**Kick-off: driverless outdoor sweeper**

Facility teams on campuses, car parks and factory yards can't find people for the daily sweep. They want a machine that sweeps paving by itself between charges and that one caretaker can look after. We expect to build 300 a year.

**Work**
- Clean a path at least 700 mm wide, reaching past the body's sides to kerbs and walls.
- Take dust, leaves and drinks cans 66 mm across, without blowing dust about.
- Hold 65 L, or 35 kg of litter. One person empties it without lifting it full.
- Run 3 hours on a charge at 24 V, with a mean draw of 700 W. Recharge overnight at a dock, with nobody there.

**Ground**
- Travel at 1 m/s or more.
- Climb 12% ramps with a full load, and cross 10 mm edges at a crawl.

**Size**
- At most 1,300 mm long, 950 mm wide and 1,150 mm high, all over.
- At most 180 kg empty, so that a van's tail lift takes it.

**Surroundings**
- Outdoors in showers, sun and air up to 35 °C.
- People walk about. It must stop by itself for obstacles and drops. It also needs emergency stops that a person has to reset.
- A dead machine can be pushed away.

**Upkeep**
- The caretaker changes whatever picks up the litter, once it is worn, and the dust filter, on site and without tools.

**Making it**
- This is a middle-priced product. Buyers compare it with a ride-on sweeper and its driver's wages.
- We are a sheet-metal and assembly shop. There is money for a few simple moulds but none for press tools, and a small crew assembles with hand tools.

The designer's answer:

## What the brief loads on to the machine

I plan for 150 kg empty, so 185 kg full, or 1,815 N. These cases size it:

- **Ramp:** 1,815 × 0.119 = 216 N. Rolling resistance (2.5%) adds 45 N and the brushes about 40 N, so the drives push 301 N.
- **Edge:** a small front wheel has to climb 10 mm.
- **Can:** every passage must exceed 66 mm.
- **Emptying:** 35 kg plus the bin is too much to lift.

## Where the litter sits decides the traction

| Choice | Taken | Alternative | Why it loses |
|---|---|---|---|
| Pick-up | Roller, with a fan only for dust | Suction alone | A 700 × 80 mm mouth at 20 m/s and 2 kPa takes 2.2 kW; we have 700 W |
| Bin | Behind the roller, over the drive axle | In the nose | With the litter 640 mm ahead of the axle, the driven wheels would carry about 33% of the full weight instead of 55%, and the ramp would need a friction of 0.50 instead of 0.30 |
| Steering | Two driven rear wheels and a castor | Steered front wheel | It needs another drive, where only a 125 mm wheel has room to swing |
| Emptying | Bin rolls out on its own wheels | Bin lifted out | About 41 kg for one person |

From the front come two side brushes, castor, roller, then bin. Two 3 mm steel walls, 506 mm apart inside, run forward from the rear for most of the length. They are chassis and tunnel sides in one.

## Getting a can over the roller

The roller is 250 mm across and 496 mm long. At 750 rpm its tips run at π × 0.25 × 12.5 = 9.8 m/s. Lifting litter 0.5 m takes 3.1 m/s, which leaves plenty for friction. At 400 rpm, the usual speed, the tips run at 5.2 m/s, which leaves less; that throw is to be measured.

It throws forward, up a curved steel tunnel and back over itself into the bin. The tunnel's steel edge stands 80 mm above the floor, and a curved rubber lip closes all but the last 2 mm. Cans fold the lip inward. From roller core to tunnel there are 97 mm, filled only by bristles. The bin's mouth is 420 × 72 mm.

The 170 W fan draws air from tunnel and bin through a 2 m² pleated filter. A shaker drops the dust back into the bin.

## Brushes that lie on the floor by their own weight

Roller and side brushes hang on swing arms. Each actuator's anchor slides in a 50 mm slot, so lowered brushes float over dips and follow wear. The side brushes are 424 mm across, tilted 12° forward and 3° outward.

| Axis | Needs | Has |
|---|---|---|
| Drive wheel, 250 mm | 301 × 0.125 / 2 = 18.8 N m | 20 N m, 45 peak |
| Roller | 7 kg × 9.81 × 0.5 friction × 0.125 = 4.3 N m | 4.9 N m from 400 W through a 4:1 belt |
| Side brush | 25 N × 0.5 × 0.212 = 2.7 N m | 6 N m |
| Roller lift | 7 × 9.81 × 169 / 115 = 101 N | 500 N |
| Side brush lift | 10 × 9.81 × 200 / 202 = 97 N | 500 N |

Hanging masses and bristle friction are estimates.

A driven wheel carries 0.55 × 1,815 / 2 = 499 N, 19 mm outside the step where its shaft narrows to 25 mm. At 3 g, with a sideways skid of 380 N at the tyre, that step sees (1,497 × 19 + 380 × 125) / 1,534 = 50 MPa, before notch and fatigue; the gearmotor's maker must confirm shaft and bearings. The castor carries about 820 N and is rated for 200 kg.

## A bin that rolls away

The tub hangs by its shoulders on two rails that fall 5° to the rear. Its wheels ride 22 mm above the floor and touch down after 22 / sin 5° = 252 mm. Foam gaskets, squeezed from 25 to 17 mm, allow for the stray of a large moulding. The volume below the sill is roughly 10 L in the well, 48 L above the shoulders and 10 L over the roller, less 3 L for recesses: 65 L.

## What 300 a year allows

| Pieces | Material | Process and what it asks |
|---|---|---|
| Walls, tunnel, deck, beams, arms | Steel S235, 2 to 6 mm | Laser cut, folded; tenons locate them for welding, then powder coat |
| Shafts, journals, wheel hubs | Steel S235 | Sawn or turned, plated |
| Bearing housings, brush hubs | Aluminium 6061 | Turned |
| Fan bridge, filter and electrics boxes | Aluminium 5052 | Laser cut, folded |
| Bin | HDPE | Rotationally moulded; wide radii, loose tolerances |
| Hood, belt guard | ABS | Vacuum formed over a raised tool |
| Nose, flanks, bands | ABS sheet, 4 mm | Cut, bent hot; single curvature only |
| Turret roof, camera bezel | ABS | Injection moulded, the only two such tools |
| Bin latch | PA12 | Sintered |
| Skirts, gaskets | EPDM, foam | Cut from sheet; front lip extruded |

Motors, actuators, wheels, brushes, batteries, sensors and computer are bought.

## Power, heat and leads

Two 12.8 V, 100 Ah batteries in series stand outside the walls, over the driven wheels. That helps grip but raises the mass centre.

The electrics box is closed against spray, and its heat while the suction fan stands is the hard case. It is black inside and out, with a finned sink under the computer. About 56 W over an estimated 4.6 W/K leaves its metal a mean 12 K above the air around it.

Leads pass split entry frames with their plugs on. The roller motor's lead lies in a loop that rolls as the arm swings, and the hood's loom bends at the hinge.

## Seeing and stopping

A lidar on a mast sees over the hood. Four corner scanners and a camera cover the near field. Two floor sensors look 98 mm ahead of the nose, about 520 mm ahead of the castor. Stopping from 1.3 m/s in that distance takes 1.3² / (2 × 0.52) = 1.6 m/s², and more once the sensors' delay is counted. On a wet ramp the braked rear wheels may slip at that, so the controller holds it to 1.0 m/s, which takes 0.96 m/s², or 1.0² / (2 × 0.42) = 1.2 m/s² if 0.1 s is lost first. Downhill it goes slower, to a limit set by stopping tests.

Three stop buttons, the hood lock and the bin switch go to a safety relay, which only the reset button closes again. The buttons sit at the rear and on both sides; without the left one, a person there would have to go round the machine. The relay has four inputs, so the two side buttons share one, in series.

## Building and servicing it

The frame is welded, reamed and coated. Then come skirts and running gear, roller drive, side brush drives, electrics, air system and bin. The bonded lower shell drops over all this, and flanks, hood and side brush discs follow.

For a new roller, move the machine off its dock, which would feed it past the isolator. Pull off the right door, turn off the isolator behind it and take its key, then draw a ring pin and the right arm. Undo four knurled nuts, take off the hatch, and slide the roller out. For the filter, open the hood, undo three plugs and four knurled nuts, and lift off the fan bridge with the filter box.

## Check against the brief

| Target | Verdict |
|---|---|
| Path 700 mm | About 760 mm by geometry with tips pressed 10 mm in; real bristles to be tested. That is 40 mm past each side of the body, but 45 mm short of a wall that the brush's rim touches, unless the bristles yield; if they don't, the brushes must lean further out |
| 1,300 × 950 × 1,150 mm | Met: 1,178 with brushes lifted, 850, 1,019 |
| 180 kg | Met on the estimate of 150 kg; to be weighed |
| 65 L, 35 kg, no lifting | 65 L: met only as drawn; moulded 1% small, the tub holds 65 × 0.99³ = 63 L, so it must grow by 2 L. 35 kg: met, on four wheels for 50 kg each. No lifting: met for rolling out; tipping it forward over its wheels is to be tried |
| 3 h at 24 V, 700 W | 3 h: met by the sum on new batteries with heavy litter for up to 87% of the run; missed with heavy litter throughout. Mean of 700 W: missed by the sum, with 716 W at the slow roller speed and 874 W in heavy litter. A mean 700 W would give 2,560 / 700 = 3.7 h to empty, but with roller, brushes and level travel at the loads above all the time, the draw would be about 900 W and the run 2.8 h. So the roller turns at 400 rpm, and the caretaker sets 750 rpm only for stretches with heavy litter; with travel at 1.0 m/s the slow roller saves 158 + 26 W, for 2,560 / 716 = 3.6 h. Heavy litter throughout saves only the 26 W, for 2,560 / 874 = 2.9 h. Three hours allow 2,560 / 3 = 853 W, so heavy litter may take (853 − 716) / 158 = 87% of the run. Worn to 80%, the batteries give 2,048 / 716 = 2.9 h, a miss, so they must be larger, or replaced at 84%. For a mean of 700 W the fan must slow down too, by 16 W or more; how far dust allows it is to be worked out. The slow roller's throw and the mean are to be measured |
| Recharge overnight | 100 Ah at 30 A takes 3.3 h; the dock isn't in the model yet, and docking by itself is to be tested |
| 1 m/s | The drives reach 1.3 m/s; whether it may run at 1.0 m/s rests on stopping tests on wet paving |
| 12% ramp, full | 6% of rated torque spare on the estimated mass and drag, before bumper, larger scanners and castor add weight; a climb with a full bin must confirm it. Beyond about 13 kg more, it needs stronger gearmotors |
| 10 mm edge | Missed on wet paving: the push of up to 490 N is within the peak of 720 N, but empty it needs a friction of 0.66. Likely on dry paving; to be tested. The front must grow for a larger castor further ahead, yet to be sized; it shares the 122 mm of length left with the bumper |
| Cans; no dust blown about | To be tested |
| Showers, 35 °C | Drives and batteries are sealed; a heat run in full sun must confirm the box. Paint shields the outer ABS from the sun |
| Obstacles and drops | Missed among people: the stop is provided, but not safety-rated; to be tested. Drops behind and beside it go unseen, so it could back or swing over an edge: floor sensors must be added there |
| Emergency stops with reset | Met, with buttons at the rear and on both sides |
| Pushed when dead | Met: a freewheel lever on each drive, reached from behind under the bin's shoulders |
| Roller and filter without tools | Met: the spare roller is supplied made up on its square tube, as its brush shells are screwed on. The side brushes need a hex key; if the buyer, still to be asked, wants them changed by hand too, their screws must give way to a catch |
| 300 a year, few moulds | Moulds: met, with five. The small crew's hours for 300 are to be worked out |
| Middle price | Not costed |

**Weak spots**
- The obstacle stop is not safety-rated. With people about it must be: larger scanners and a bumper have to cut the drives through a safety-rated circuit of their own, which clears by itself, and this body, which has no room for them, must be reshaped.
- With the batteries high, it tips sideways at about 17°. Turns across a 12% ramp have only 0.31 − 0.12 = 0.19 g left, so the controller slows it in turns to take less than half of that, 0.09 g. At 1.0 m/s this allows a radius of 1.0² / (0.09 × 9.81) = 1.1 m. Tilt tests must confirm the limit.
- The castor clears its neighbours by only a few millimetres, so a larger one that climbs better won't fit.

## Not yet fit to sweep among people

The model below has neither the safety-rated stop, nor floor sensors behind and beside it, nor the longer front with its larger castor, which comes with the reshaped body. All three hold up its release, and so do the tests of its speed limits; the roller's slow speed can be settled in trials.

design.py (build123d, millimetres) builds the pieces and their assembly, and ends with product, the parts list, where each made piece names the folder of its shop programs. Its other words: bodies: what moves as one, the first standing still; joins: how the copies of a body hold; joints: a tree, each at 0 in the pose drawn; stops: copies that meet at the end of a range; loops: pins that close a linkage; couples: gears, screws, belts and cables; rolls: how it runs on the floor; cables: drawn only; order: each copy with the way it comes from, and how far; show: about six seconds of the product at work; along: threaded on before the wire is fixed; carries: the load of its use; yearly: how many are made in a year; spec: the ratings, loads, sizes and flows of such a product; drives: what moves each axis; tools: tool points with their payload. Part 1 of 5:

FILE: design.py
"""Driverless sweeper with two side brushes, a main roller and a 65 L bin. x to its left, y to its rear, z up."""
import math
from collections import defaultdict
from contextlib import contextmanager
from functools import cache

from build123d import *


# ---------------------------------------------------------------- outline of the body
HALF_WIDTH, REAR, SEAM_Y = 340, 555, -135
SKIN, HOOD_WALL, GAP = 4, 4, 1.5
FRONT_R, CORNER_R, CHEEK_R, TAIL_R, CHEEK_FLAT = 1800, 135, 1400, 30, 160
FRONT_TURN, CHEEK_TURN, CHEEK_END = 4, 4, SEAM_Y - 10
REAR_OPENING = 258  # half width

# Character lines as rows (s, z); s runs along the outline from the middle of the nose.
RIM = [(0, 343), (130, 343), (165, 348), (223, 372), (274, 418), (324, 475), (387, 532), (467, 581), (553, 622), (648, 654), (751, 678), (859, 693), (971, 704), (1089, 710), (1212, 713), (1700, 713)]
STRIP = [(0, 336), (380, 336), (425, 340), (465, 348), (506, 364), (550, 390), (594, 427), (641, 466), (691, 503), (741, 537), (792, 566), (845, 589), (900, 607), (955, 618), (1020, 623), (1700, 623)]
HEM = [(0, 153), (480, 153), (528, 146), (586, 127), (640, 115), (1700, 115)]
STRIP_WIDTH, STRIP_END, BAND_START = 10, 1320, 160
DOOR_END, DOOR_TOP, SILL = 163, 358, HEM[-1][1]
ROLLER_DOOR_END, SIDE_STOP_AT = 250, (-60, 605)  # a door on the right side, which the roller passes, and a stop button on each side
SLOT_TOP = [(140, 251), (143, 258), (152, 264), (185, 268), (480, 268), (512, 266), (523, 261), (526, 255)]
SLOT_FLOOR = [(140, 247), (146, 241), (168, 234), (226, 228), (382, 228), (465, 234), (512, 245), (526, 252)]
NOTCH_Y, NOTCH_Z, NOTCH_HEIGHT, NOTCH_END = 380, 296, 32, 268

# Hood: the spine and the radius of the crown by y; ribs by s as (s, crease x, crease y, lean and pull at the rim, lean and pull at the crease, blend).
SPINE = [(-520, 545), (-490, 574), (-440, 616), (-375, 656), (-287, 698), (-196, 731), (-105, 757), (0, 779), (100, 793), (200, 802), (300, 808), (420, 813), (570, 815)]
CROWN = [(-520, 2400), (-300, 1700), (0, 2100), (300, 3200), (570, 3300)]
RIBS = [(0, 0, -484, 3, 0.95, 28, 0.16, 13), (100, 80, -483, 3, 0.95, 28, 0.16, 13), (200, 146, -472, 3, 0.95, 30, 0.17, 13), (260, 180, -454, 3, 0.86, 34, 0.19, 13),
        (320, 202, -427, 7, 0.6, 36, 0.21, 13), (390, 216, -386, 28, 0.38, 36, 0.23, 13), (470, 221, -320, 50, 0.33, 36, 0.25, 13), (660, 226, -137, 58, 0.3, 36, 0.28, 13),
        (860, 244, 63, 54, 0.3, 34, 0.3, 13), (1060, 265, 263, 46, 0.3, 30, 0.3, 14), (1260, 282, 463, 40, 0.3, 26, 0.3, 16), (1322, 286, 518, 38, 0.3, 26, 0.3, 16),
        (1346, 280, 540, 30, 0.3, 22, 0.3, 15), (1370, 258, 548, 14, 0.3, 12, 0.3, 14), (1430, 207, 548, 4, 0.3, 4, 0.3, 14), (1680, 0, 548, 4, 0.3, 4, 0.3, 14)]
RUN_OFF, TRIM_HEADING = 14, 70  # the skin is formed past its rim, and trimmed from this heading
LIDAR_Y, LIDAR_D, LIDAR_HEIGHT, MAST_HOLE = 66, 105, 94, 110
CAMERA_Z, CAMERA_MOUTH, CAMERA_BACK, CAMERA_DIP, MOULDED_WALL = 440, (160, 92, 38), -468, 30, 2.5
ANTENNA_D, FRONT_ANTENNA_Y, FRONT_ANTENNA_Z, REAR_ANTENNA_Y, STALK_D, STALK_HOLE = 155, -434, 640, 464, 16, 18
ANTENNA_PLUG, PLUG_HOLE, TNC_PLUG = (32, 32), 16, (15.8, 34)  # the plug with its boot
LIGHT_LEAD, STRIP_LEAD = (34, 850), (480, STRIP[-1][1])  # y, z
RAIL_X, RAIL_SHEET = 247.5, 5  # the hood's rails
HINGE_Y, HINGE_Z, RAIL_NOTCH = 568, 713, (12, 28)

# Turret: its roof's edge, and the leans of its faces.
TURRET_TOP, TURRET_FRONT, TURRET_HALF, TURRET_R = 931, -32, 78, 32
TURRET_LEAN, TURRET_SIDE_LEAN, ROOF_RIM, ROOF_END, ROOF_HOLE = 23, 8, 10, 369, LIDAR_D + 3
ROOF_BOSS, BRACKET, BRACKET_Y, BRACKET_SCREWS = (8.4, 20), (70, 24), 150, [(-22, 0), (22, 0)]  # the bracket inside it: width and flanges
ROOF_SEAT, BRACKET_FOOT_Y = (0, BRACKET_Y - 15, TURRET_TOP - MOULDED_WALL - ROOF_BOSS[1]), BRACKET_Y + 15
TURRET_BACK = [(195, TURRET_TOP), (258, 914), (305, 866), (345, 826), (392, 806)]

# Side brushes and wheels.
BRUSH_X, BRUSH_Y, BRUSH_D, BRUSH_TILT, BRUSH_LEAN, BRUSH_HEIGHT, BRUSH_DISC = 213, -345, 424, 12, 3, 100, 170  # tilted forward, leaning outward
WHEEL_D, WHEEL_WIDTH, WHEEL_X, AXLE_Y = 250, 60, 289, 406
AXLE_Z = WHEEL_D / 2
SCANNER_R, FRONT_SCANNER, REAR_SCANNER, SCANNER_SCREWS = 28, (262, -463, 228), (302, 519, 276), [(-16, 0), (16, 0)]
M12_PLUG_HOLE, USB_PLUG_HOLE = 18, 14
POCKET_HEIGHT, POCKET_R, FRONT_POCKET, REAR_POCKET = 40, 10, [(230, -484), (230, -451), (248, -433), (283, -433)], (266, 376)  # corners of their back walls
POCKET_GAP, POCKET_TENONS = 1, (410, 520)  # the rear pockets stand on the frame, clear of the flanks
LED_BAR, LED_DEPTH, LED_PITCH = (28, 3), 9, 6
FRONT_BARS = [(LED_BAR[0] * (k - 1.5), length) for k, length in enumerate((115, 80, 135, 135))]  # x, length
SIDE_BARS = [(-22 + LED_BAR[0] * k, length) for k, length in enumerate((25, 45, 60, 60, 45, 45, 25, 25, 60, 60, 25, 45))]  # y, length
CORNER_BAR, CORNER_BARS = (14, 80, 125), {"Corner bar": 0.27, "Tall corner bar": 0.75}  # width and lengths; shares of the turn from front to side

# ---------------------------------------------------------------- chassis
THIN, SHEET, PLATE, THICK = 2, 3, 5, 6
CLEARANCE = {3: 3.4, 4: 4.5, 5: 5.5, 6: 6.6, 8: 9}
PITCH = {3: 0.5, 4: 0.7, 5: 0.8, 6: 1, 8: 1.25, 11: 0.9, 12: 1, 16: 2, 22: 1.5}
PILOT = 3.3  # for tapping screws 4.2
WALL_X, WALL_TOP, FLOOR_GAP = 253, 616, 44
OUTSIDE = WALL_X + SHEET
CASTOR_Y, CASTOR_D, CASTOR_WIDTH, CASTOR_HEIGHT, CASTOR_TRAIL = -142, 125, 32, 150, 25  # its swing fills the room between brushes and tunnel
CASTOR_PLATE, CASTOR_BOLTS = (100, 78), [(x, y) for x in (-40, 40) for y in (-30, 30)]
BEAM_FRONT, BEAM_REAR, BEAM_END, BEAM_EDGE, CASTOR_RIB_X, CASTOR_RIB_TOP = -192, -101, -140, 122, 58, 185  # the beam's front, and its rear edge in the middle and at the walls; the walls' lower edge beside it
TUNNEL_FRONT, TUNNEL_EDGE, TUNNEL_KNEE, TUNNEL_R, TUNNEL_TURN = -48, 80, 383, 200, 76  # a 66 mm can passes under its edge
BULKHEAD_Y, BULKHEAD_KNEE, BULKHEAD_SLOPE, CHUTE_REAR = 218, 263, 0.4, 110
FUNNEL, FUNNEL_TURN = 115, 20
PAN_Z, PAN_TOP, PAN_FRONT, PAN_REAR, PAN_NOTCH = 43, 74, 221, 480, (168, 260, 5)  # notch: half width, front, radius
PAN_DRAINS = [(x, y) for x in (-208, 208) for y in (PAN_FRONT + 20, PAN_REAR - 20)]
SHELF_Z, SHELF_FRONT, SHELF_REAR, SHELF_FLANGE = 389, -322, -70, 22
DECK_Z, DECK_TOP = 604, 711
TENON, SLOT_PLAY = 20, 0.2
TENONS = {"Bulkhead": [(BULKHEAD_Y + THIN / 2, 150, THIN, TENON), (CHUTE_REAR + THIN / 2, 440, THIN, TENON)],  # y, z and their sizes; they stand in slots of the walls
          "Tunnel": [(TUNNEL_FRONT - THIN / 2, z, THIN, TENON) for z in (220, 345)], "Castor beam": [(CASTOR_Y - TENON, CASTOR_HEIGHT + PLATE / 2, TENON, PLATE)],
          "Shelf": [(y, SHELF_Z + SHEET / 2, TENON, SHEET) for y in (-290, -196)], "Deck": [(y, DECK_Z + SHEET / 2, TENON, SHEET) for y in (200, 480)]}
NOSE_GAP, NOSE_TENON_Y, NOSE_LUG_X, NOSE_LUG_Z = 33.6, -280, 10, 275
OUTRIGGER, OUTRIGGER_TENON, LUG, LUG_REACH, LUG_HOLE = (72, 24), 16, (35, 3, 24), 22, 7.5
CHEEK_LUG, JOINER_LUGS, FLANK_LUGS, HEM_LUG = (-250, 300), [(90, 580), (400, 606)], [(130, 535), (512, 560)], (270, 200)  # y, and z of the outrigger's top
FLANK_TAB, FLANK_TAB_Z, FLANK_TAB_REACH = (50, 60), 405, 10
DOOR_POST, MAGNET, STRIKE_CUP = 70, (25, 8), (28, 3.4, 1.9)  # cup: diameter, height, floor
DOOR_POSTS = {side: [(-118, 142), (-10, 335), (end - 25, 292)] for side, end in ((1, DOOR_END), (-1, ROLLER_DOOR_END))}
HATCH, HATCH_STUDS = (-65, 238, 270), [(-56, 92), (228, 92), (-25, 250), (193, 250)]  # front, rear, top
SKIRT_TOP, SKIRT_Z, SKIRT_GAP, STRIP_HEIGHT = 60, 52, 3, 16  # skirts and belt guard are in sight under the doors
SIDE_SKIRT_SCREWS, CROSS_SKIRT_SCREWS = (-30, 10, 160, 200), (-210, -70, 70, 210)
LIP_Z, LIP_R, LIP_TURN = 92, 94, 53  # the front skirt: its screws, and the curve of its inner face
GROMMET_HOLE, MOTOR_PLUG, LIFTING_HOLES, BATTERY_GROMMET = 40, (256, 125), [(-165, 565), (520, 665)], (180, 632)
SCANNER_ARM = [(306, -210), (306, -435), (280, -480), (245, -502), (205, -514), (128, -516), (128, -498), (178, -498), (234, -440), (276, -436), (276, -300), (OUTSIDE + 6, -290), (OUTSIDE + 6, -210)]  # its top, from above
SCANNER_ARM_Z, ARM_STUDS, ARM_FLANGE = FRONT_SCANNER[2] - SKIN, [(-275, 268), (-228, 258)], 20
FLOOR_SENSOR_X, FLOOR_SENSOR_DIP, SENSOR_TAB, SENSOR_SEAT = 148, 51, (40, 50), 31  # it looks down between the nose's hem and the lifted brush; tab: width and length

# Travel drives
GEARBOX, GEARBOX_WIDTH, GEARBOX_BOLTS = 96, 84, [(u, v) for u in (-38, 38) for v in (-38, 38)]
KEY_GRIP = 0.02
AXLE_D, AXLE_KEY, HUB_X, HUB_FLANGE, HUB_BOSS, WHEEL_BOLT_CIRCLE, WHEEL_WEB = 25, (25, 8, 7), 270, (88, 12), (45, 36), 70, 8

# Roller and its swing arms
ROLLER_D, ROLLER_LENGTH, ROLLER_Y, ROLLER_CORE, ROLLER_SCREWS = 250, 496, 84, 70, (-124, 0, 124)
ROLLER, ROLLER_PIVOT, ROLLER_SWING = (ROLLER_Y, ROLLER_D / 2), (-85, 150), (-9.5, 3.5, 16.5)  # degrees: lowest, halfway, highest
TUBE, TUBE_WALL, PLUG_DEPTH, PLUG_PLAY, END_FLOAT, JOURNAL_D, JOURNAL_LEAD = 30, 3, 30, 0.4, 1, 28, 4
BEARING = (20, 47, 20.6)  # 3204, two rows
ARM_X, HOUSING_D, HOUSING_LENGTH, HOUSING_CIRCLE = 287, 74, BEARING[2] + 4, 61
BELT_PITCH, BELT_LENGTH, BELT_WIDTH, BELT_LEAN, SMALL_TEETH, LARGE_TEETH, PULLEY_X, PULLEY_WIDTH = 5, 800, 15, 48, 18, 72, 295.5, 22  # HTD 5M
SMALL_R, LARGE_R = (teeth * BELT_PITCH / 2 / math.pi for teeth in (SMALL_TEETH, LARGE_TEETH))
FREE_BELT = BELT_LENGTH - math.pi * (SMALL_R + LARGE_R)
BELT_CENTRES = (FREE_BELT + math.sqrt(FREE_BELT ** 2 - 8 * (LARGE_R - SMALL_R) ** 2)) / 4
ROLLER_MOTOR, *GUARD_SCREWS = (tuple(Vector(ROLLER) + Vector(0, run).rotate(Axis.Z, BELT_LEAN))[:2] for run in (BELT_CENTRES, 90, 190))
MOTOR_BOLTS, ROLLER_KEY = [(u, v) for u in (-32, 32) for v in (-32, 32)], (20, 6, 6)
MOTOR_BARREL, ROLLER_LOOP = 78, (OUTSIDE + 9, -155, 455)  # the top corner of its lead's loop
GUARD_DISCS, GUARD_SPACER, GUARD_GAP = [(ROLLER, 68), (ROLLER_MOTOR, 30)], 35, 7
SHAFT_D, BUSH_D, BUSH_FLANGE, BUSH_LENGTH, ARM_HUB, SPRING_PIN = 20, 25, (32, 2), 14, (29.5, 28.5), (6, 30)
BUSH, BUSH_SEAT, BUSH_BORE, ARM_HUB_BORE = [BUSH_FLANGE, (BUSH_D + 0.08, BUSH_FLANGE[1] + BUSH_LENGTH)], BUSH_LENGTH + 2, SHAFT_D + 0.15, SHAFT_D + 0.1
PIN_D, PIN_BOSS, PIN_HOLE = 8, (18, 23), 6.2  # shoulder screws ISO 7379
ACTUATOR_SHUT, ACTUATOR_STROKE, ACTUATOR_EYE = 166, 50, 20
ROLLER_PIN, BRUSH_PIN, ROLLER_SPAN, BRUSH_SPAN = (-85, 265), (-365, 185), 198, 192  # spans: from eye to eye, with new bristles just on the floor
FLOAT = 50  # the slot in which each actuator's anchor slides, so that a lowered brush lies on the floor by its weight

# Side brush drives. Heights are along the brush's axis, over its rim.
BRUSH_ARM, BRUSH_ARM_Z, RIB_TENON_Y, CARRIER_TUBE = 215, 132, 130, (32, 4, 501)
BRUSH_HUB, BRUSH_HUB_Z, BRUSH_SHAFT, BRUSH_KEY, BRUSH_CIRCLE = [(78, 10), (32, 22)], 108, 15, (16, 5, 5), 60
BRUSH_MOTOR_BOLTS = [(u, v) for u in (-36, 36) for v in (-36, 36)]
CARRIER_H = BRUSH_ARM_Z + PLATE / 2
BRUSH_Z = BRUSH_D / 2 * math.sqrt(1 - (math.cos(math.radians(BRUSH_TILT)) * math.cos(math.radians(BRUSH_LEAN))) ** 2)
BRUSH_PIVOT = tuple(Vector(BRUSH_Y, BRUSH_Z) + Vector(BRUSH_ARM, CARRIER_H * math.cos(math.radians(BRUSH_LEAN))).rotate(Axis.Z, BRUSH_TILT))[:2]
LEVER_X = ACTUATOR_EYE / 2

# Bin, filter and fan
# The moulded bin may stray by 1% and grows when warm, so it has 8 of play on each side, and gaskets that are squeezed by 8.
GASKET, GASKET_GAP = 25, 17  # soft foam, 4 kPa when squeezed by a third
BIN_HALF, BIN_WELL, BIN_FLOOR, BIN_SHOULDER, BIN_FRONT, BIN_WALL, BIN_R = 242, 121, 50, 172, 228, 4, 10
BIN_TOP, BIN_NOSE = DECK_Z - GASKET_GAP, CHUTE_REAR + THIN + GASKET_GAP
BIN_RAMP, BIN_WHEEL, BIN_WHEEL_GAP, BIN_AXLES, BIN_AXLE, AXLE_CAP = 5, (100, 24), 22, (306, 505), (12, 34), (23, 8.5)  # the rails rise inward and lift its wheels off the floor
BIN_AXLE_Z, AXLE_LEAD, AXLE_SUNK = BIN_WHEEL_GAP + BIN_WHEEL[0] / 2, 0.5, 1
WHEEL_PLATE_Y, WHEEL_PLATE_SCREWS = sum(BIN_AXLES) / 2, [(u, v) for u in (-32, 32) for v in (4, 32)]
MOUTH, MOUTH_SILL, OUTLET, OUTLET_Y, GRILLE = (420, 72, 5), 507, (340, 176), 330, (17, 2, 6)  # grille: slots across and along, and its bars
THROAT_HALF, THROAT_LEDGE, THROAT_DROP, THROAT_END, THROAT_RAMP, THROAT_R = 220, 22, 14, 500, 30, 5  # the moulded rim of the bin's open top; the ramp leads it under the gasket
BAFFLE_HALF, BAFFLE_KNEE, BAFFLE_EDGE = 205, 145, (235, 540)
GASKET_HALF, MOUTH_RIM, TOP_RIM = WALL_X - 2, 25, 35
HANDLE_Z, HANDLE_SPAN, HANDLE_RECESS, GRIP_Z, GRIP = 485, 128, (220, 110, 45), 420, (25, 60)
BIN_RAIL, BIN_RAIL_Y, RAIL_MITRE, RAIL_PLUGS = (50, 3, 312), 395, 30, [(25, -120), (25, 120)]  # plug welds: up the leg, along the rail
BIN_RIBS = [(360, (390, 70, 16)), (250, (390, 70, 16)), (130, (190, 70, 16))]  # z, size
FILTER, PLENUM, FILTER_SCREWS, LEDGE = (400, 238, 60), 25, [(x, y) for x in (-212.5, 212.5) for y in (-105, 105)], (20, 2, 392)
FILTER_Z = DECK_Z + SHEET
FOAM, FOAM_SQUEEZED, FILTER_RIM = 10, 6.5, 14
FILTER_TOP = FOAM_SQUEEZED + FILTER[2]  # over the deck
FILTER_BOX_TOP = FILTER_TOP + PLENUM + THIN
BRIDGE_Z, FILTER_MOUNTS = FILTER_BOX_TOP + FOAM_SQUEEZED, [(y, FILTER_TOP + PLENUM / 2) for y in (-70, 70)]
FAN_AT, FAN_HEIGHT, FAN_INLET, FAN_CIRCLE, FAN_NOZZLE, FAN_COLLAR = (115, 0), 62, 116, 150, (57, 112, 76), 138  # nozzle: x, reach, width
FAN_TURN, FAN_MOTOR, FAN_SOCKETS, MOTOR_PLUG_SIZE = -25, (84, 20), (-65, -40), (15, 42)  # the fan and its sockets are turned by so many degrees about its axis
SHAKER_AT, SHAKER_SCREWS = (-35, 0), [(0, -28), (0, 28)]
LATCH_Z, LATCH_REACH, LATCH_THICKNESS, DISC_SPRING, PANEL_HOLE = 620, 66, 9.3, (16, 8.2, 0.4, 0.9), 22.5
STOP_AT, RESET_AT, KEY_AT, SONARS = (-190, 682), (130, 682), (190, 682), [(x, 635) for x in (-215, -155, 155, 215)]
CONTACTS, CONTACT_POST = [(side * 70, 682) for side in (1, -1)], 45  # they stand out furthest, and the dock leaves the stop button free
ISOLATOR_AT, BIN_SENSOR_AT = ROLLER_PIN, (-100, 530)  # y and z in the right wall, where a key first reaches the roller lever's pin; x and y in the deck
TRANSPONDER, TRANSPONDER_BODY, TRANSPONDER_SCREWS = (60, 25, 3), (34, 10), [(-24, 0), (24, 0)]  # under the bin's top, where the bin's switch reads it through the wall

# Electrics
BATTERY, BATTERY_Y, TRAY_Z, TRAY_TENONS, STRAP_Z, STRAP_SCREW, STRAP_WIDTH = (335, 62, 255), 327, 327, (-130, 130), 462, 188, 50  # one over each drive wheel
DRIVER, DRIVER_SCREWS, DRIVERS_AT = (140, 80, 34), [(-62, 0), (62, 0)], [(20, 410), (20, 500)]
BOX, BOX_Y, BOX_FLANGE, BOX_LIP, BUFFER = (410, 276, 110), (SHELF_FRONT + SHELF_REAR) / 2, 25, 16, (20, 20)
BOX_Z = SHELF_Z + SHEET + BUFFER[1]
BOX_FEET, BOX_SCREWS = [(x, y) for x in (-182, 182) for y in (-108, 108)], [(x, y) for x in (-218, 218) for y in (-120, 0, 120)]
BOX_GROMMETS, BOX_GROMMET_Z, GROMMET_CIRCLE, COVER_GAP = (-105, -35, 35, 105), 72, 21, 2
INSERT, ENTRY_FRAME, ENTRY_FRAMES, ENTRY_SCREWS = (44, 8), (128, 28, 10), (-70, 70), [(u, 19) for u in (-57, 57)]  # a frame's two halves hold two inserts
WALL_GROMMETS = [(BOX_Y + y, BOX_Z + BOX_GROMMET_Z) for y in BOX_GROMMETS[1:3]]
UNITS = {"Computer": ((-100, -35), (160, 110, 52)), "Router": ((-118, 78), (100, 70, 28)), "Converter": ((42, -70), (76, 76, 32)),
         "Safety relay": ((122, 72), (105, 46, 40)), "Fuse block": ((128, 4), (135, 50, 30)), "Contactor": ((128, -62), (80, 54, 36)), "Charge diode": ((24, -1), (70, 44, 20))}  # place in the box, size
SINK, SINK_AT, SINK_STUDS = (160, 130, 6), (UNITS["Computer"][0][0], -20), [(side * 70, 54) for side in (1, -1)]  # the heat sink's base, outside the floor under the computer
FIN_COUNT, FIN_PITCH, FIN_DEPTH, FIN_ROOT, FIN_TIP, FIN_R = 8, 12.5, 70, 3.5, 2.5, 1
BOARD, BOARD_AT, BOARD_HOLES, STANDOFF = (120, 84, 1.6), (4, 72), [(x, y) for x in (-55, 55) for y in (-37, 37)], 10
BOARD_PLUGS = dict(zip(("roller actuator", "brush actuator", "shaker", "drive 24 V", "strip", "right bars", "left bars", "debug", "computer", "battery", "right drivers", "sonars", "keyed 24 V", "fan", "left drivers", "relay"),
                       [(12.5 * (k - 3.5), y) for y in (-35, 35) for k in range(8)]))

# Hood frame
CHANNEL, CHANNELS = (60, 20), [(FRONT_ANTENNA_Y, 515), (LIDAR_Y, 725), (REAR_ANTENNA_Y, 735)]  # y, underside
TAB, TAB_X, BOND, HOOD_PAD = (40, 34), (120, 150, 180), 0.1, (40, 25, 3)  # the pads shear as the hood grows in the sun
MAST_TUBE, MAST_FOOT, MAST_SCREWS, LIDAR_Z = (30, 2), (96, 40), [(-36, 0), (36, 0)], 925
LIDAR_SCREWS = [(u, v) for u in (-28, 28) for v in (-28, 28)]
LIDAR_COLLAR, LIDAR_LEAD = (LIDAR_D - 6, LIDAR_D + 18), (34, 0)
STRUT_Z, STRUT_HEAD, STRUT_OPEN, STRUT_TUBE, HOOD_OPEN = 580, (345, 728), 585, 312, 65
BALL_D, BALL_RISE, BALL_THREAD, BALL_SOCKET = 10, 11, 12.5, 16  # ball studs M6
RAISED_HEAD = Vector(HINGE_Y, HINGE_Z) + (Vector(STRUT_HEAD) - Vector(HINGE_Y, HINGE_Z)).rotate(Axis.Z, -HOOD_OPEN)
STRUT_FOOT = (RAISED_HEAD.X - math.sqrt(STRUT_OPEN ** 2 - (RAISED_HEAD.Y - STRUT_Z) ** 2), STRUT_Z)  # fully out, the struts are the hood's stop
HOOD_REST_Y, HOOD_REST_X, HOOD_REST_Z = -110, 246, WALL_TOP + BUFFER[1]
LOCK, LOCK_AT, LOCK_SCREWS = (60, 75, 15), (-63, HOOD_REST_Z - 39.5), [(-20, -10), (20, -10)]
TONGUE, TONGUE_AT, TONGUE_SCREWS = (12, 56, 2), (-80, HOOD_REST_Z + 8), [(0, 4), (0, 20)]

BOTTOM, TOP = (Align.CENTER, Align.CENTER, Align.MIN), (Align.CENTER, Align.CENTER, Align.MAX)
CUT, KEEP = Mode.SUBTRACT, Mode.INTERSECT
SIDES, MIDDLE = (1, -1), [(0, 0)]
X, Y, Z = Vector(1, 0, 0), Vector(0, 1, 0), Vector(0, 0, 1)


def sin(angle):
    return math.sin(math.radians(angle))


def cos(angle):
    return math.cos(math.radians(angle))


def flow(table, at):
    """The value of a smooth curve through rows (place, value), which never overshoots them."""
    at = min(max(at, table[0][0]), table[-1][0])
    rates = [(b[1] - a[1]) / (b[0] - a[0]) for a, b in zip(table, table[1:])]
    slopes = [rates[0], *(2 * p * q / (p + q) if p * q > 0 else 0 for p, q in zip(rates, rates[1:])), rates[-1]]
    k = max(i for i in range(len(rates)) if table[i][0] <= at)
    h = table[k + 1][0] - table[k][0]
    t = (at - table[k][0]) / h
    return (1 + 2 * t) * (1 - t) ** 2 * table[k][1] + t * (1 - t) ** 2 * h * slopes[k] + t * t * (3 - 2 * t) * table[k + 1][1] + t * t * (t - 1) * h * slopes[k + 1]


def steps(start, end, count):
    return [start + (end - start) * k / count for k in range(count + 1)]


# The left half of the outline, from the middle of the nose, as legs (length, turn).
CHEEK_AT = 90 - CHEEK_TURN
FRONT_FLAT = (HALF_WIDTH - CHEEK_R * (1 - sin(CHEEK_AT)) - CHEEK_FLAT * cos(CHEEK_AT) - CORNER_R * (sin(CHEEK_AT) - sin(FRONT_TURN)) - FRONT_R * sin(FRONT_TURN)) / cos(FRONT_TURN)
FRONT = CHEEK_END - CHEEK_R * cos(CHEEK_AT) - CHEEK_FLAT * sin(CHEEK_AT) - CORNER_R * (cos(FRONT_TURN) - cos(CHEEK_AT)) - FRONT_FLAT * sin(FRONT_TURN) - FRONT_R * (1 - cos(FRONT_TURN))
LEGS = [(FRONT_R * math.radians(FRONT_TURN), FRONT_TURN), (FRONT_FLAT, 0), (CORNER_R * math.radians(CHEEK_AT - FRONT_TURN), CHEEK_AT - FRONT_TURN), (CHEEK_FLAT, 0),
        (CHEEK_R * math.radians(CHEEK_TURN), CHEEK_TURN), (REAR - TAIL_R - CHEEK_END, 0), (TAIL_R * math.pi / 2, 90), (HALF_WIDTH - TAIL_R, 0)]
MARKS = [sum(length for length, _ in LEGS[:k]) for k in range(len(LEGS) + 1)]
SEAM_S, TAIL_S = MARKS[5] + SEAM_Y - CHEEK_END, MARKS[-1] - REAR_OPENING


def outline(s, inset=0.0, z=0.0):
    """The point s along the outline (negative on the right side), inset from the outer face."""
    x, y, heading, left = 0, FRONT, 0, abs(s)
    for length, turn in LEGS:
        run = min(left, length)
        swing = turn * run / length
        chord = 2 * length / math.radians(turn) * sin(swing / 2) if turn else run
        x, y, heading, left = x + chord * cos(heading + swing / 2), y + chord * sin(heading + swing / 2), heading + swing, left - run
    return Vector(math.copysign(1, s) * (x - inset * sin(heading)), y + inset * cos(heading), z)


def inward(s):
    return outline(s, 1) - outline(s)


def flank_s(y):
    return SEAM_S + y - SEAM_Y


def folded(points, thickness, radius=None):
    """The section of a bent sheet about its middle line; the inside radius is one thickness unless given."""
    points, radius = [Vector(p) for p in points], radius or thickness
    normals = [(b - a).normalized().rotate(Axis.Z, 90) for a, b in zip(points, points[1:])]
    mitres = [normals[0], *((a + b) / (1 + a.dot(b)) for a, b in zip(normals, normals[1:])), normals[-1]]
    left, right = ([p + m * side * thickness / 2 for p, m in zip(points, mitres)] for side in SIDES)
    with BuildSketch() as section:
        Polygon(*right, *left[::-1], align=None)
        for k in range(1, len(points) - 1):
            inner, outer = (left[k], right[k]) if normals[k - 1].cross(normals[k]).Z > 0 else (right[k], left[k])
            fillet(section.vertices().sort_by_distance(inner)[0], radius)
            fillet(section.vertices().sort_by_distance(outer)[0], radius + thickness)
    return section.sketch


# ---------------------------------------------------------------- lower shell
def follow_outline(start, end, inset):
    """True flats and arcs along the outline, in the line that is being drawn."""
    marks = sorted({start, end, *(m * side for m in MARKS[1:] for side in SIDES if start + 0.1 < m * side < end - 0.1)})
    for a, b in zip(marks, marks[1:]):
        points = [outline(s, inset) for s in (a, (a + b) / 2, b)]
        if (inward(a) - inward(b)).length > 1e-6:
            ThreePointArc(*points)
        else:
            Line(points[0], points[2])


def wall(start, end, outer=0.0, inner=SKIN, low=100, high=730):
    """An upright wall along the outline between two insets."""
    with BuildPart() as part:
        with BuildSketch(Plane.XY.offset(low)):
            with BuildLine():
                for inset in (outer, inner):
                    follow_outline(start, end, inset)
                for s in (start, end):
                    Line(outline(s, outer), outline(s, inner))
            make_face()
        extrude(amount=high - low, dir=Z)
    return part.part


def between(start, end, low, high, inner=16, pitch=14, outer=-6):
    """What lies between two lines low(s) and high(s), with its edges square to the wall."""
    return Solid.make_loft([Wire.make_polygon([outline(s, outer, low(abs(s))), outline(s, inner, low(abs(s))), outline(s, inner, high(abs(s))), outline(s, outer, high(abs(s)))])
                            for s in steps(start, end, round((end - start) / pitch))])


def strip_line(rise):
    """A line that runs beside the light strip's middle."""
    return lambda s: flow(STRIP, s) + rise * math.hypot(1, (flow(STRIP, s + 10) - flow(STRIP, s - 10)) / 20)


def mirrored(part):
    with BuildPart() as other:
        add(mirror(part, Plane.YZ, mode=Mode.PRIVATE))
    return other.part


@cache
def slot(inner):
    return between(SLOT_TOP[0][0], SLOT_TOP[-1][0], lambda s: flow(SLOT_FLOOR, s), lambda s: flow(SLOT_TOP, s), inner, 5)


@cache
def notch():
    with BuildPart() as part:
        with BuildSketch(Plane.YZ.offset(NOTCH_END)):
            with Locations((REAR, NOTCH_Z)):
                SlotOverall(2 * (REAR - NOTCH_Y), NOTCH_HEIGHT)
        extrude(amount=HALF_WIDTH)
    return part.part


def make_nose():
    end = SEAM_S - GAP / 2
    with BuildPart() as nose:
        add(wall(-end, end))
        add(between(-end - 9, end + 9, lambda s: flow(HEM, s), strip_line(-STRIP_WIDTH / 2)), mode=KEEP)
        add([slot(16), mirrored(slot(16))], mode=CUT)
    return nose.part


def flank(door_end):
    with BuildPart() as part:
        add(wall(SEAM_S + GAP / 2, TAIL_S, low=SILL))
        add(between(SEAM_S - 9, TAIL_S + 9, lambda s: SILL - 9, strip_line(-STRIP_WIDTH / 2)), mode=KEEP)
        with Locations((HALF_WIDTH, door_end, DOOR_TOP)):  # opening for the door
            Box(40, 400, 400, align=(Align.CENTER, Align.MAX, Align.MAX), mode=CUT)
        add(notch(), mode=CUT)
    return part.part


def make_left_flank():
    return flank(DOOR_END)


def make_right_flank():
    return mirrored(flank(ROLLER_DOOR_END))


@cache
def make_left_band():
    with BuildPart() as band:
        add(wall(BAND_START, TAIL_S))
        add(between(BAND_START - 5, TAIL_S + 9, strip_line(STRIP_WIDTH / 2), lambda s: flow(RIM, s) - 2), mode=KEEP)
        with Locations((HALF_WIDTH, *SIDE_STOP_AT)):
            Cylinder(PANEL_HOLE / 2, 3 * SKIN, rotation=(0, 90, 0), mode=CUT)
    return band.part


def make_right_band():
    return mirrored(make_left_band())


def make_light_strip():
    with BuildPart() as strip:
        add(between(-STRIP_END, STRIP_END, strip_line(0.6 - STRIP_WIDTH / 2), strip_line(STRIP_WIDTH / 2 - 0.6), SKIN - BOND, 9, 0))
    return strip.part


@cache
def make_left_joiner():
    """Bonded behind the band and the nose, it backs the flank's edge and is the floor of the light strip's groove."""
    with BuildPart() as joiner:
        add(wall(1, TAIL_S, SKIN, 2 * SKIN))
        add(between(-13, TAIL_S + 9, strip_line(-20), lambda s: strip_line(flow([(0, 4), (150, 4), (240, 20), (1700, 20)], s))(s)), mode=KEEP)
        with Locations((HALF_WIDTH - SKIN, *STRIP_LEAD)):
            Cylinder(3, 20, rotation=(0, 90, 0), mode=CUT)
    return joiner.part


def make_right_joiner():
    return mirrored(make_left_joiner())


def door(end):
    """Three magnets hold it, and it is pulled off by its lower edge."""
    with BuildPart() as part:
        with BuildSketch():
            RectangleRounded(end - SEAM_Y - 1.5 * GAP, DOOR_TOP - GAP - SILL, 2)
        extrude(amount=SKIN)
    return part.part


def make_door():
    return door(DOOR_END)


def make_roller_door():
    return door(ROLLER_DOOR_END)


def make_flank_tab():
    """Bonded inside a flank, it tucks behind the nose and keeps the seam flush."""
    with BuildPart() as tab:
        with BuildSketch():
            RectangleRounded(*FLANK_TAB, 5)
        extrude(amount=SKIN)
    return tab.part


def make_panel_lug():
    """One leg is bonded to a panel, the other lies on an outrigger."""
    leg, thickness, length = LUG
    with BuildPart() as lug:
        with BuildSketch(Plane.XZ):
            Polygon((0, 0), (leg, 0), (leg, thickness), (thickness, thickness), (thickness, leg), (0, leg), align=None)
        extrude(amount=length / 2, both=True)
        with Locations((LUG_REACH, 0)):
            Cylinder(LUG_HOLE / 2, thickness, align=BOTTOM, mode=CUT)
    return lug.part


def pocket_plate(start, end, gap, corners, scanner, screw_hole=0.0):
    """The plan of a scanner pocket's floor or roof; its long edge follows the shell."""
    with BuildSketch() as plan:
        with BuildLine():
            follow_outline(start, end, SKIN + gap)
            Polyline(outline(start, SKIN + gap), *corners, outline(end, SKIN + gap))
        make_face()
        with Locations(scanner[:2]):
            Circle(M12_PLUG_HOLE / 2, mode=CUT)  # for the lead's plug
            if screw_hole:
                holes(SCANNER_SCREWS, screw_hole)
    return plan.sketch


def pocket_back(start, end, corners):
    with BuildPart() as back:
        extrude(folded([outline(start, SKIN + 1.5), *corners, outline(end, SKIN + 1.5)], THIN, POCKET_R), amount=POCKET_HEIGHT / 2, both=True)
    return back.part


FRONT_POCKET_ENDS, REAR_POCKET_ENDS = (SLOT_TOP[0][0] - 10, SLOT_TOP[-1][0] + 10), (flank_s(REAR_POCKET[1]), MARKS[-1] - REAR_POCKET[0])


def make_front_pocket_plate():
    """Cemented to the nose; the floor is clamped between the scanner and its arm, and its wide holes let the nose stray."""
    start, end = FRONT_POCKET_ENDS
    corners = [outline(start, SKIN + 4), *((x - THIN / 2, y + THIN / 2) for x, y in FRONT_POCKET), outline(end, SKIN + 4)]
    with BuildPart() as plate:
        extrude(pocket_plate(start, end, BOND, corners, FRONT_SCANNER, LUG_HOLE), amount=SKIN / 2, both=True)
    return plate.part


def make_front_pocket_back():
    return pocket_back(*FRONT_POCKET_ENDS, FRONT_POCKET)


def make_rear_pocket_plate():
    """A steel shelf on the wall: the scanner keeps its aim when the flank is off."""
    with BuildPart() as plate:
        with BuildSketch():
            add(pocket_plate(REAR_POCKET_ENDS[0] - THIN, MARKS[-1] - OUTSIDE, POCKET_GAP, [(OUTSIDE, REAR_POCKET[1] - THIN)], REAR_SCANNER, CLEARANCE[4]))
            with Locations([(OUTSIDE, y) for y in POCKET_TENONS]):
                Rectangle(2 * SHEET, TENON)
        extrude(amount=SHEET / 2, both=True, dir=Z)
    return plate.part


def make_rear_pocket_roof():
    start, end = REAR_POCKET_ENDS
    with BuildPart() as roof:
        extrude(pocket_plate(start - THIN, end + THIN, POCKET_GAP, [tuple(size - THIN for size in REAR_POCKET)], REAR_SCANNER), amount=SKIN / 2, both=True)
    return roof.part


def make_rear_pocket_back():
    return pocket_back(*REAR_POCKET_ENDS, [REAR_POCKET])


# ---------------------------------------------------------------- hood
def crown(x, y):
    return flow(SPINE, y) - x * x / (2 * flow(CROWN, y))


def bezier(points, t):
    order = len(points) - 1
    return sum((p * (math.comb(order, k) * t ** k * (1 - t) ** (order - k)) for k, p in enumerate(points)), Vector())


@cache
def rib_curves(s):
    """The hood's outer face at s as three curves of t from 0 to 1: shoulder, blend over the crease, top."""
    x, y, lean, pull, top_lean, top_pull, blend = (flow([(row[0], row[k]) for row in RIBS], s) for k in range(1, 8))
    x = 0 if s in (0, MARKS[-1]) else x
    rim, crease = outline(s, 0, flow(RIM, s)), Vector(x, y, crown(x, y))
    way, chord = Vector(x - rim.X, y - rim.Y).normalized(), (crease - rim).length
    rise, arrive = way * sin(lean) + Z * cos(lean), way * sin(top_lean) + Z * cos(top_lean)
    knee, mast = crease - arrive * blend, Vector(0, LIDAR_Y)
    shoulder = [rim - rise * RUN_OFF, rim + rise * pull * chord * 0.25, rim + rise * pull * chord * 0.95, knee - arrive * top_pull * chord * 0.8, knee]
    out = Vector(x, y) - mast
    reach = blend / math.sqrt(-out.normalized().dot(way))  # longer where the top meets the crease at a slant

    def top(t):
        spot = mast + out.normalized() * ((out.length - reach) * (1 - t) + MAST_HOLE / 3 * t)
        return spot + Z * crown(spot.X, spot.Y)

    corner = top(0) + (top(0) - top(0.001)).normalized() * reach
    return (lambda t: bezier(shoulder, t)), (lambda t: bezier([knee, knee + arrive * blend * 0.6, top(0) + (corner - top(0)) * 0.6, top(0)], t)), top


TRIM = Plane(origin=(0, 0, 0), x_dir=(cos(TRIM_HEADING), sin(TRIM_HEADING), 0), z_dir=(sin(TRIM_HEADING), -cos(TRIM_HEADING), 0))
TRIM_LINE = [(outline(s).dot(TRIM.x_dir), z) for s, z in [*RIM[:-1], (MARKS[6], RIM[-1][1])]]  # the rim as the router sees it
STATIONS = [0, 30, 60, 85, 105, *steps(120, 400, 28), 415, *steps(435, 835, 16), *steps(870, 1235, 8), 1265, 1290, *steps(1308, 1388, 10), 1402, 1422, *steps(1450, MARKS[-1], 6)]


def under_skin(s, curve, t, depth):
    here, before, after = (rib_curves(min(max(s + shift, 0), MARKS[-1]))[curve] for shift in (0, -0.5, 0.5))
    if not depth:
        return here(t)
    across = X * (1 if s == 0 else -1) if s in (0, MARKS[-1]) else after(t) - before(t)
    return here(t) - across.cross(here(t + 0.001) - here(t - 0.001)).normalized() * depth


def rib(s, depth, trimmed=False):
    """Points along the three curves, depth under the outer face."""
    start = 0
    for _ in range(4 * trimmed):
        over = [p.Z - flow(TRIM_LINE, p.dot(TRIM.x_dir)) for p in (under_skin(s, 0, start + shift, depth) for shift in (0, 0.01))]
        start -= 0.01 * over[0] / (over[1] - over[0])
    rows = [[under_skin(s, curve, t, depth) for t in places] for curve, places in enumerate((steps(start, 1, 12), steps(0, 1, 5), steps(0, 1, 10)))]
    rows[1][0], rows[1][-1] = rows[0][-1], rows[2][0]
    return rows


def splines(rows):
    return [Edge.make_spline(row, parameters=list(range(len(row)))) for row in rows]


def hood_section(s):
    outer, inner = rib(s, 0, True), rib(s, HOOD_WALL, True)
    return Wire([*splines(outer), Edge.make_line(outer[2][-1], inner[2][-1]), *splines(inner), Edge.make_line(inner[0][0], outer[0][0])])


HOOD_HOLES = [(0, FRONT_ANTENNA_Y, STALK_HOLE), (ANTENNA_PLUG[0], FRONT_ANTENNA_Y + ANTENNA_PLUG[1], PLUG_HOLE), (0, REAR_ANTENNA_Y, PLUG_HOLE),
              *((x, BRACKET_FOOT_Y, CLEARANCE[5]) for x, _ in BRACKET_SCREWS)]


def make_hood():
    with BuildPart() as hood:
        add(Solid.make_loft([hood_section(s) for s in STATIONS]))
        mirror(about=Plane.YZ)
        with Locations((0, LIDAR_Y, 700)):
            Cylinder(MAST_HOLE / 2, 200, align=BOTTOM, mode=CUT)
        for x, y, d in HOOD_HOLES:
            with Locations((x, y, crown(x, y))):
                Cylinder(d / 2, 50, mode=CUT)
        with BuildSketch(Plane.XZ.offset(30 - REAR)):  # notches for the rails
            with Locations([(side * (RAIL_X + RAIL_SHEET / 2), HINGE_Z) for side in SIDES]):
                SlotOverall(2 * RAIL_NOTCH[1], RAIL_NOTCH[0], rotation=90)
        extrude(amount=-40, mode=CUT)
        with BuildSketch(Plane.XZ.offset(480)):
            with Locations((0, CAMERA_Z)):
                RectangleRounded(*CAMERA_MOUTH)
        extrude(amount=80, mode=CUT)
    return hood.part


def under_crown(start, end, depth, half=220, floor=480):
    """All that lies more than depth under the hood's top, from one y to another."""
    sections = []
    for y in steps(start, end, max(6, round((end - start) / 40))):
        top = [Vector(x, y, crown(x, y) - depth * math.hypot(1, crown(x, y + 0.5) - crown(x, y - 0.5), x / flow(CROWN, y))) for x in (-half, 0, half)]
        sections.append(Wire([Edge.make_three_point_arc(*top), *Wire.make_polygon([top[2], (half, y, floor), (-half, y, floor), top[0]], close=False).edges()]))
    return Solid.make_loft(sections)


def tab_seat(x, y):
    """Where a tab on the channel at y lies under its pad: the height over the channel's rear flange, the slope, and the lean across."""
    start = y + CHANNEL[0] / 2
    near, far = (crown(x, v) - HOOD_WALL * math.hypot(1, crown(x, v + 0.5) - crown(x, v - 0.5), x / flow(CROWN, v)) for v in (start + 5, start + TAB[1]))
    slope = (far - near) / (TAB[1] - 5)
    return near - 5 * slope - (HOOD_PAD[2] + 1.5 * BOND) * math.hypot(1, slope), slope, math.degrees(math.atan(x / flow(CROWN, start + TAB[1] / 2)))


def hood_tab(k):
    """Its leg is welded to a channel, and a soft pad bonds the hood to its top."""
    top, slope, _ = tab_seat(TAB_X[k], CHANNELS[k][0])
    drop = SHEET / 2 * math.hypot(1, slope)
    with BuildPart() as tab:
        with BuildSketch(Plane.YZ):
            add(folded([(SHEET / 2, round(CHANNELS[k][1] + 6 - top)), *((v, v * slope - drop) for v in (SHEET / 2, TAB[1]))], SHEET))
        extrude(amount=TAB[0] / 2, both=True)
    return tab.part


def make_front_tab():
    return hood_tab(0)


def make_middle_tab():
    return hood_tab(1)


def make_rear_tab():
    return hood_tab(2)


CAMERA_SEAT = Location(Plane((0, CAMERA_BACK - 10, CAMERA_Z + 26), x_dir=X, z_dir=(0, -cos(CAMERA_DIP), -sin(CAMERA_DIP))))
CAMERA_SCREWS, CAMERA_LEAD = [(-22.5, 0), (22.5, 0)], (35, 0)

def camera_cup(grow):
    """The room in the bezel, or its outside if grown by a wall. The top of its back leans, so that the camera looks at the floor ahead."""
    width, height, r = CAMERA_MOUTH
    with BuildPart() as cup:
        with BuildSketch(Plane.XZ.offset(-FRONT)):
            with Locations((0, CAMERA_Z)):
                RectangleRounded(width + 2 + 2 * grow, height + 2 + 2 * grow, r + 1 + grow)
        extrude(amount=CAMERA_BACK + grow - FRONT, dir=Y, taper=2)
        split(bisect_by=Plane(CAMERA_SEAT).offset(-grow))
        fillet([edge for edge in cup.edges() if min(edge.positions((0, 1)), key=lambda p: p.Y).Y > FRONT + 1], 2 + grow)
    return cup.part


def before_bezel():
    """All that lies in front of the glue on the hood's inside."""
    rows = [rib(s, HOOD_WALL + BOND)[0][:9] for s in STATIONS[:7]]
    rows = [[Vector(-p.X, p.Y, p.Z) for p in row] for row in rows[:0:-1]] + rows
    return Solid.make_loft([Wire([*splines([row]), *Wire.make_polygon([row[-1], Vector(row[-1].X, FRONT - 60, row[-1].Z), Vector(row[0].X, FRONT - 60, row[0].Z), row[0]], close=False).edges()]) for row in rows])


def make_camera_bezel():
    with BuildPart() as bezel:
        add(camera_cup(MOULDED_WALL))
        add([camera_cup(0), before_bezel()], mode=CUT)
        with Locations(CAMERA_SEAT):
            with Locations(CAMERA_SCREWS):
                Cylinder(CLEARANCE[3] / 2, 3 * MOULDED_WALL, mode=CUT)
            with Locations(CAMERA_LEAD):
                Cylinder(USB_PLUG_HOLE / 2, 3 * MOULDED_WALL, mode=CUT)
    return bezel.part


# ---------------------------------------------------------------- turret
def turret_front(inset, z):
    return TURRET_FRONT + (inset - (TURRET_TOP - z) * sin(TURRET_LEAN)) / cos(TURRET_LEAN)


def turret_half(inset, z):
    return TURRET_HALF - (inset - (TURRET_TOP - z) * sin(TURRET_SIDE_LEAN)) / cos(TURRET_SIDE_LEAN)


def taper(inset):
    """The turret's leaning front and sides, with round corners between them."""
    with BuildPart() as part:
        with BuildSketch(Plane.YZ):
            Polygon((turret_front(inset, 720), 720), (450, 720), (450, 950), (turret_front(inset, 950), 950), align=None)
        extrude(amount=200, both=True)
        for side in SIDES:
            split(bisect_by=Plane((side * turret_half(inset, 720), 0, 720), z_dir=(side * cos(TURRET_SIDE_LEAN), 0, sin(TURRET_SIDE_LEAN))), keep=Keep.BOTTOM)
        fillet([edge for edge in part.edges() if edge.center().Y < 0 and abs(edge.center().Z - 835) < 5], TURRET_R - inset)
    return part.part


def back_line(inset):
    curve = Edge.make_spline(TURRET_BACK, tangents=((1, 0), (1, -0.25)))
    return [curve @ t + (curve % t).rotate(Axis.Z, -90) * inset for t in steps(0, 1, 10)]


def turret_side(inset):
    """The turret seen from the side: a flat roof that falls to the hood in an S."""
    line = back_line(inset)
    with BuildPart() as part:
        with BuildSketch(Plane.YZ):
            with BuildLine():
                Spline(line, tangents=((1, 0), (1, -0.25)))
                Polyline(line[-1], (line[-1].X, 725), (-200, 725), (-200, line[0].Y), line[0])
            make_face()
        extrude(amount=150, both=True)
    return part.part


def roof_body(inset):
    """The turret as a solid, inset from its outer faces."""
    with BuildPart() as body:
        add(taper(inset))
        add(turret_side(inset), mode=KEEP)
        fillet([edge for edge in body.edges() if min(edge.positions((0, 0.5, 1)), key=lambda p: p.Z).Z > 790 and (edge.center().Y < turret_front(inset, TURRET_TOP - inset) + 1 or abs(edge.center().X) > 1)], 4 - inset)
        split(bisect_by=Plane.XZ.offset(-ROOF_END))
    return body.part


def under_roof():
    """All that lies under the roof's rim, and under its tail, which ends on the hood."""
    slope = crown(0, ROOF_END - 9.5) - crown(0, ROOF_END - 10.5)
    with BuildPart() as part:
        add(turret_side(ROOF_RIM))
        with BuildSketch(Plane.YZ):
            Polygon((300, 725), (450, 725), *((y, crown(0, ROOF_END - 10) + 0.3 + slope * (y - ROOF_END + 10)) for y in (450, 300)), align=None)
        extrude(amount=150, both=True)
    return part.part


def roof_bosses():
    """They hold the roof and its window on the turret's bracket."""
    d, height = ROOF_BOSS
    with BuildPart() as bosses:
        with Locations(ROOF_SEAT), Locations(BRACKET_SCREWS):
            Cone(d / 2, d / 2 + 0.3, height, align=BOTTOM)
            Cone(PILOT / 2 + 0.1, PILOT / 2 - 0.1, height, align=BOTTOM, mode=CUT)
    return bosses.part


def make_turret_roof():
    with BuildPart() as roof:
        add(roof_body(0))
        add([roof_body(MOULDED_WALL), under_roof()], mode=CUT)
        add(roof_bosses())
        with Locations((0, LIDAR_Y, TURRET_TOP)):
            Cylinder(ROOF_HOLE / 2, 20, mode=CUT)
    return roof.part


def turret_wall(inset):
    """A sheet bent round the turret's front and sides, from the hood up into the roof."""
    with BuildPart() as blank:
        add(taper(inset + THIN))
        add(turret_side(MOULDED_WALL + 2.5), mode=KEEP)
        add(under_crown(-150, 420, -BOND / 2), mode=CUT)
        split(bisect_by=Plane.XZ.offset(25 - ROOF_END))
    inside = [face for face in blank.faces() if face.geom_type in (GeomType.PLANE, GeomType.CYLINDER) and 0.1 < face.normal_at().Z < 0.5 and face.center().Y < 250]
    return Solid.thicken(Shell(inside), THIN)


def make_turret_window():
    with BuildPart() as window:
        add(turret_wall(MOULDED_WALL + BOND))
    return window.part


def on_carrier_front(x, z):
    return Location(Plane((x, turret_front(LED_DEPTH, z), z), x_dir=X, z_dir=(0, -cos(TURRET_LEAN), sin(TURRET_LEAN))))


def on_carrier_side(side, y, z):
    return Location(Plane((side * turret_half(LED_DEPTH, z), y, z), x_dir=Y * side, z_dir=(side * cos(TURRET_SIDE_LEAN), 0, sin(TURRET_SIDE_LEAN))))


def on_carrier_corner(side, share, z):
    front, flank_normal = Vector(0, -cos(TURRET_LEAN), sin(TURRET_LEAN)), Vector(side * cos(TURRET_SIDE_LEAN), 0, sin(TURRET_SIDE_LEAN))
    normal, upward = (front * cos(90 * share) + flank_normal * sin(90 * share)).normalized(), front.cross(flank_normal) * side
    centre = Vector(side * turret_half(TURRET_R, z), turret_front(TURRET_R, z), z)
    return Location(Plane(centre + normal * (TURRET_R - LED_DEPTH), x_dir=upward.cross(normal), z_dir=normal))


BARS_FOOT = crown(0, turret_front(LED_DEPTH, 770)) + 8


def on_side_bar(side, y):
    return on_carrier_side(side, y, crown(0, y + LED_BAR[0] / 2) + 4)


def make_light_carrier():
    with BuildPart() as carrier:
        add(turret_wall(LED_DEPTH))
        with Locations([on_carrier_side(side, *LIGHT_LEAD) for side in SIDES]):
            Cylinder(4, 3 * THIN, mode=CUT)  # for the lights' leads
    return carrier.part


# ---------------------------------------------------------------- frame
def holes(points, d, about=(0, 0)):
    """Round holes in the sketch that is being drawn."""
    with Locations([(about[0] + u, about[1] + v) for u, v in points]):
        Circle(d / 2, mode=CUT)


def disc_hull(*discs):
    """The outline of a belt round discs (centre, radius), given anticlockwise."""
    runs = []
    for (a, r), (b, q) in zip(discs, discs[1:] + discs[:1]):
        way = Vector(b) - Vector(a)
        out = way.normalized().rotate(Axis.Z, -math.degrees(math.acos((r - q) / way.length)))
        runs += [Vector(a) + out * r, Vector(b) + out * q]
    with BuildSketch() as hull:
        Polygon(*runs, align=None)
        for centre, radius in discs:
            with Locations(centre):
                Circle(radius)
    return hull.sketch


def circle_of(d, count, start=0):
    return [(d / 2 * cos(start + 360 * k / count), d / 2 * sin(start + 360 * k / count)) for k in range(count)]


def swung(point):
    """Where a point of the swing arms goes, from the roller's lowest place to its highest."""
    return [tuple(Vector(ROLLER_PIVOT) + (Vector(point) - Vector(ROLLER_PIVOT)).rotate(Axis.Z, turn))[:2] for turn in ROLLER_SWING]


ROLLER_ANCHOR, BRUSH_ANCHOR = (ROLLER_PIN[0] - ROLLER_SPAN, ROLLER_PIN[1]), (BRUSH_PIN[0], BRUSH_PIN[1] + BRUSH_SPAN)
BIN_WAY = Vector(0, cos(BIN_RAMP), -sin(BIN_RAMP))
RAMP = Plane((0, REAR, BIN_SHOULDER), x_dir=X, z_dir=-BIN_WAY)  # the bin's shoulders slide on its xz plane
RAIL_CORNER = RAMP.from_local_coords((0, -BIN_RAIL[1], REAR - BIN_RAIL_Y))


def journal_slot():
    return disc_hull(*((centre, JOURNAL_D / 2 + 3) for centre in swung(ROLLER)))


def wall_sketch(side):
    """What both walls have."""
    slots = [*(tenon for row in TENONS.values() for tenon in row), *((BATTERY_Y + y, TRAY_Z + SHEET / 2, TENON, SHEET) for y in TRAY_TENONS),
             *((y, REAR_SCANNER[2] - SHEET / 2, TENON, SHEET) for y in POCKET_TENONS),
             *((y, z - THICK / 2, OUTRIGGER_TENON, THICK) for y, z in [CHEEK_LUG, *JOINER_LUGS, *FLANK_LUGS, HEM_LUG])]
    with BuildSketch() as plate:
        Polygon((HATCH[0] - 3, FLOOR_GAP), (PAN_REAR, FLOOR_GAP), (REAR, SILL), (REAR, HINGE_Z - 22), (HINGE_Y + 8, HINGE_Z - 7), (HINGE_Y - 6, HINGE_Z + 2), (REAR - 8, HINGE_Z - 5), (500, HINGE_Z - 5), (430, WALL_TOP),
                (HOOD_REST_Y - 22, WALL_TOP), (SHELF_FRONT - 6, 540), (SHELF_FRONT - 6, 350), (-300, 300), (-300, 260), (-206, 185), (-206, BEAM_EDGE), (-110, BEAM_EDGE), (HATCH[0] - 3, TUNNEL_EDGE), align=None)
        with Locations((HINGE_Y, HINGE_Z)):
            Circle(11)
        with Locations(BATTERY_GROMMET):
            Circle(GROMMET_HOLE / 2 + 9)
        with Locations((BATTERY_Y, STRAP_Z)):
            RectangleRounded(BATTERY[0] - 50, 210, 30, mode=CUT)
        with Locations((320, 280)):
            RectangleRounded(100, 56, 20, mode=CUT)
        for y, z, length, height in slots:
            with Locations((y, z)):
                Rectangle(length + SLOT_PLAY, height + SLOT_PLAY, mode=CUT)
        with Locations((HOOD_REST_Y, WALL_TOP)):
            Rectangle(OUTRIGGER[1] + SLOT_PLAY, 2 * THICK, mode=CUT)
        holes([tuple(RAIL_CORNER + RAMP.y_dir * up + BIN_WAY * along)[1:] for up, along in RAIL_PLUGS], 6)
        holes([(0, 0)], 46, (AXLE_Y, AXLE_Z))
        holes(GEARBOX_BOLTS, CLEARANCE[8], (AXLE_Y, AXLE_Z))
        holes([ROLLER_PIVOT], BUSH_D)
        holes([BRUSH_PIVOT], SHAFT_D + 0.4)
        holes([STRUT_FOOT], PIN_BOSS[0] + 0.2)
        holes([(HINGE_Y, HINGE_Z)], PIN_HOLE)
        holes([*WALL_GROMMETS, BATTERY_GROMMET], GROMMET_HOLE)
        holes([MOTOR_PLUG, *LIFTING_HOLES], 30)
        holes([(BATTERY_Y + way * STRAP_SCREW, STRAP_Z) for way in SIDES], 6)  # clinch studs M6
        holes([*DOOR_POSTS[side], *ARM_STUDS], 5)  # clinch studs M5
        for place in DRIVERS_AT:
            holes(DRIVER_SCREWS, 4, place)  # clinch studs M4
    return plate.sketch


def make_side_wall():
    with BuildPart() as side:
        with BuildSketch(Plane.YZ):
            add(wall_sketch(1))
            add([journal_slot(), disc_hull(*((centre, 42) for centre in swung(ROLLER_MOTOR)))], mode=CUT)
            holes(LOCK_SCREWS, CLEARANCE[4], LOCK_AT)
            holes([(y, SKIRT_Z) for y in SIDE_SKIRT_SCREWS], 5)  # clinch studs M5
        extrude(amount=SHEET)
    return side.part


def make_hatch_wall():
    """The right wall; the roller is drawn out through its arch."""
    with BuildPart() as side:
        with BuildSketch(Plane.YZ):
            add(wall_sketch(-1))
            with Locations((ROLLER_Y, 0)):
                SlotCenterToCenter(2 * ROLLER[1], ROLLER_D + 4, rotation=90, mode=CUT)
            holes([ISOLATOR_AT], PANEL_HOLE)
            holes(HATCH_STUDS, 6)  # clinch studs M6
        extrude(amount=SHEET)
    return side.part


def make_hatch():
    """Shuts the arch under four knurled nuts, and carries the right skirt."""
    front, rear, top = HATCH
    with BuildPart() as hatch:
        with BuildSketch(Plane.YZ):
            with Locations(((front + rear) / 2, (FLOOR_GAP + top) / 2)):
                RectangleRounded(rear - front, top - FLOOR_GAP, 10)
            add(journal_slot(), mode=CUT)
            holes(HATCH_STUDS, CLEARANCE[6])
            holes([(y, SKIRT_Z) for y in SIDE_SKIRT_SCREWS], 5)  # clinch studs M5
        extrude(amount=THIN)
    return hatch.part


def tenons(name):
    """Both ends of a cross member's tenons, in the part that is being built."""
    for y, z, length, height in TENONS[name]:
        with Locations([(side * (WALL_X + SHEET / 2), y, z) for side in SIDES]):
            Box(SHEET, length, height)
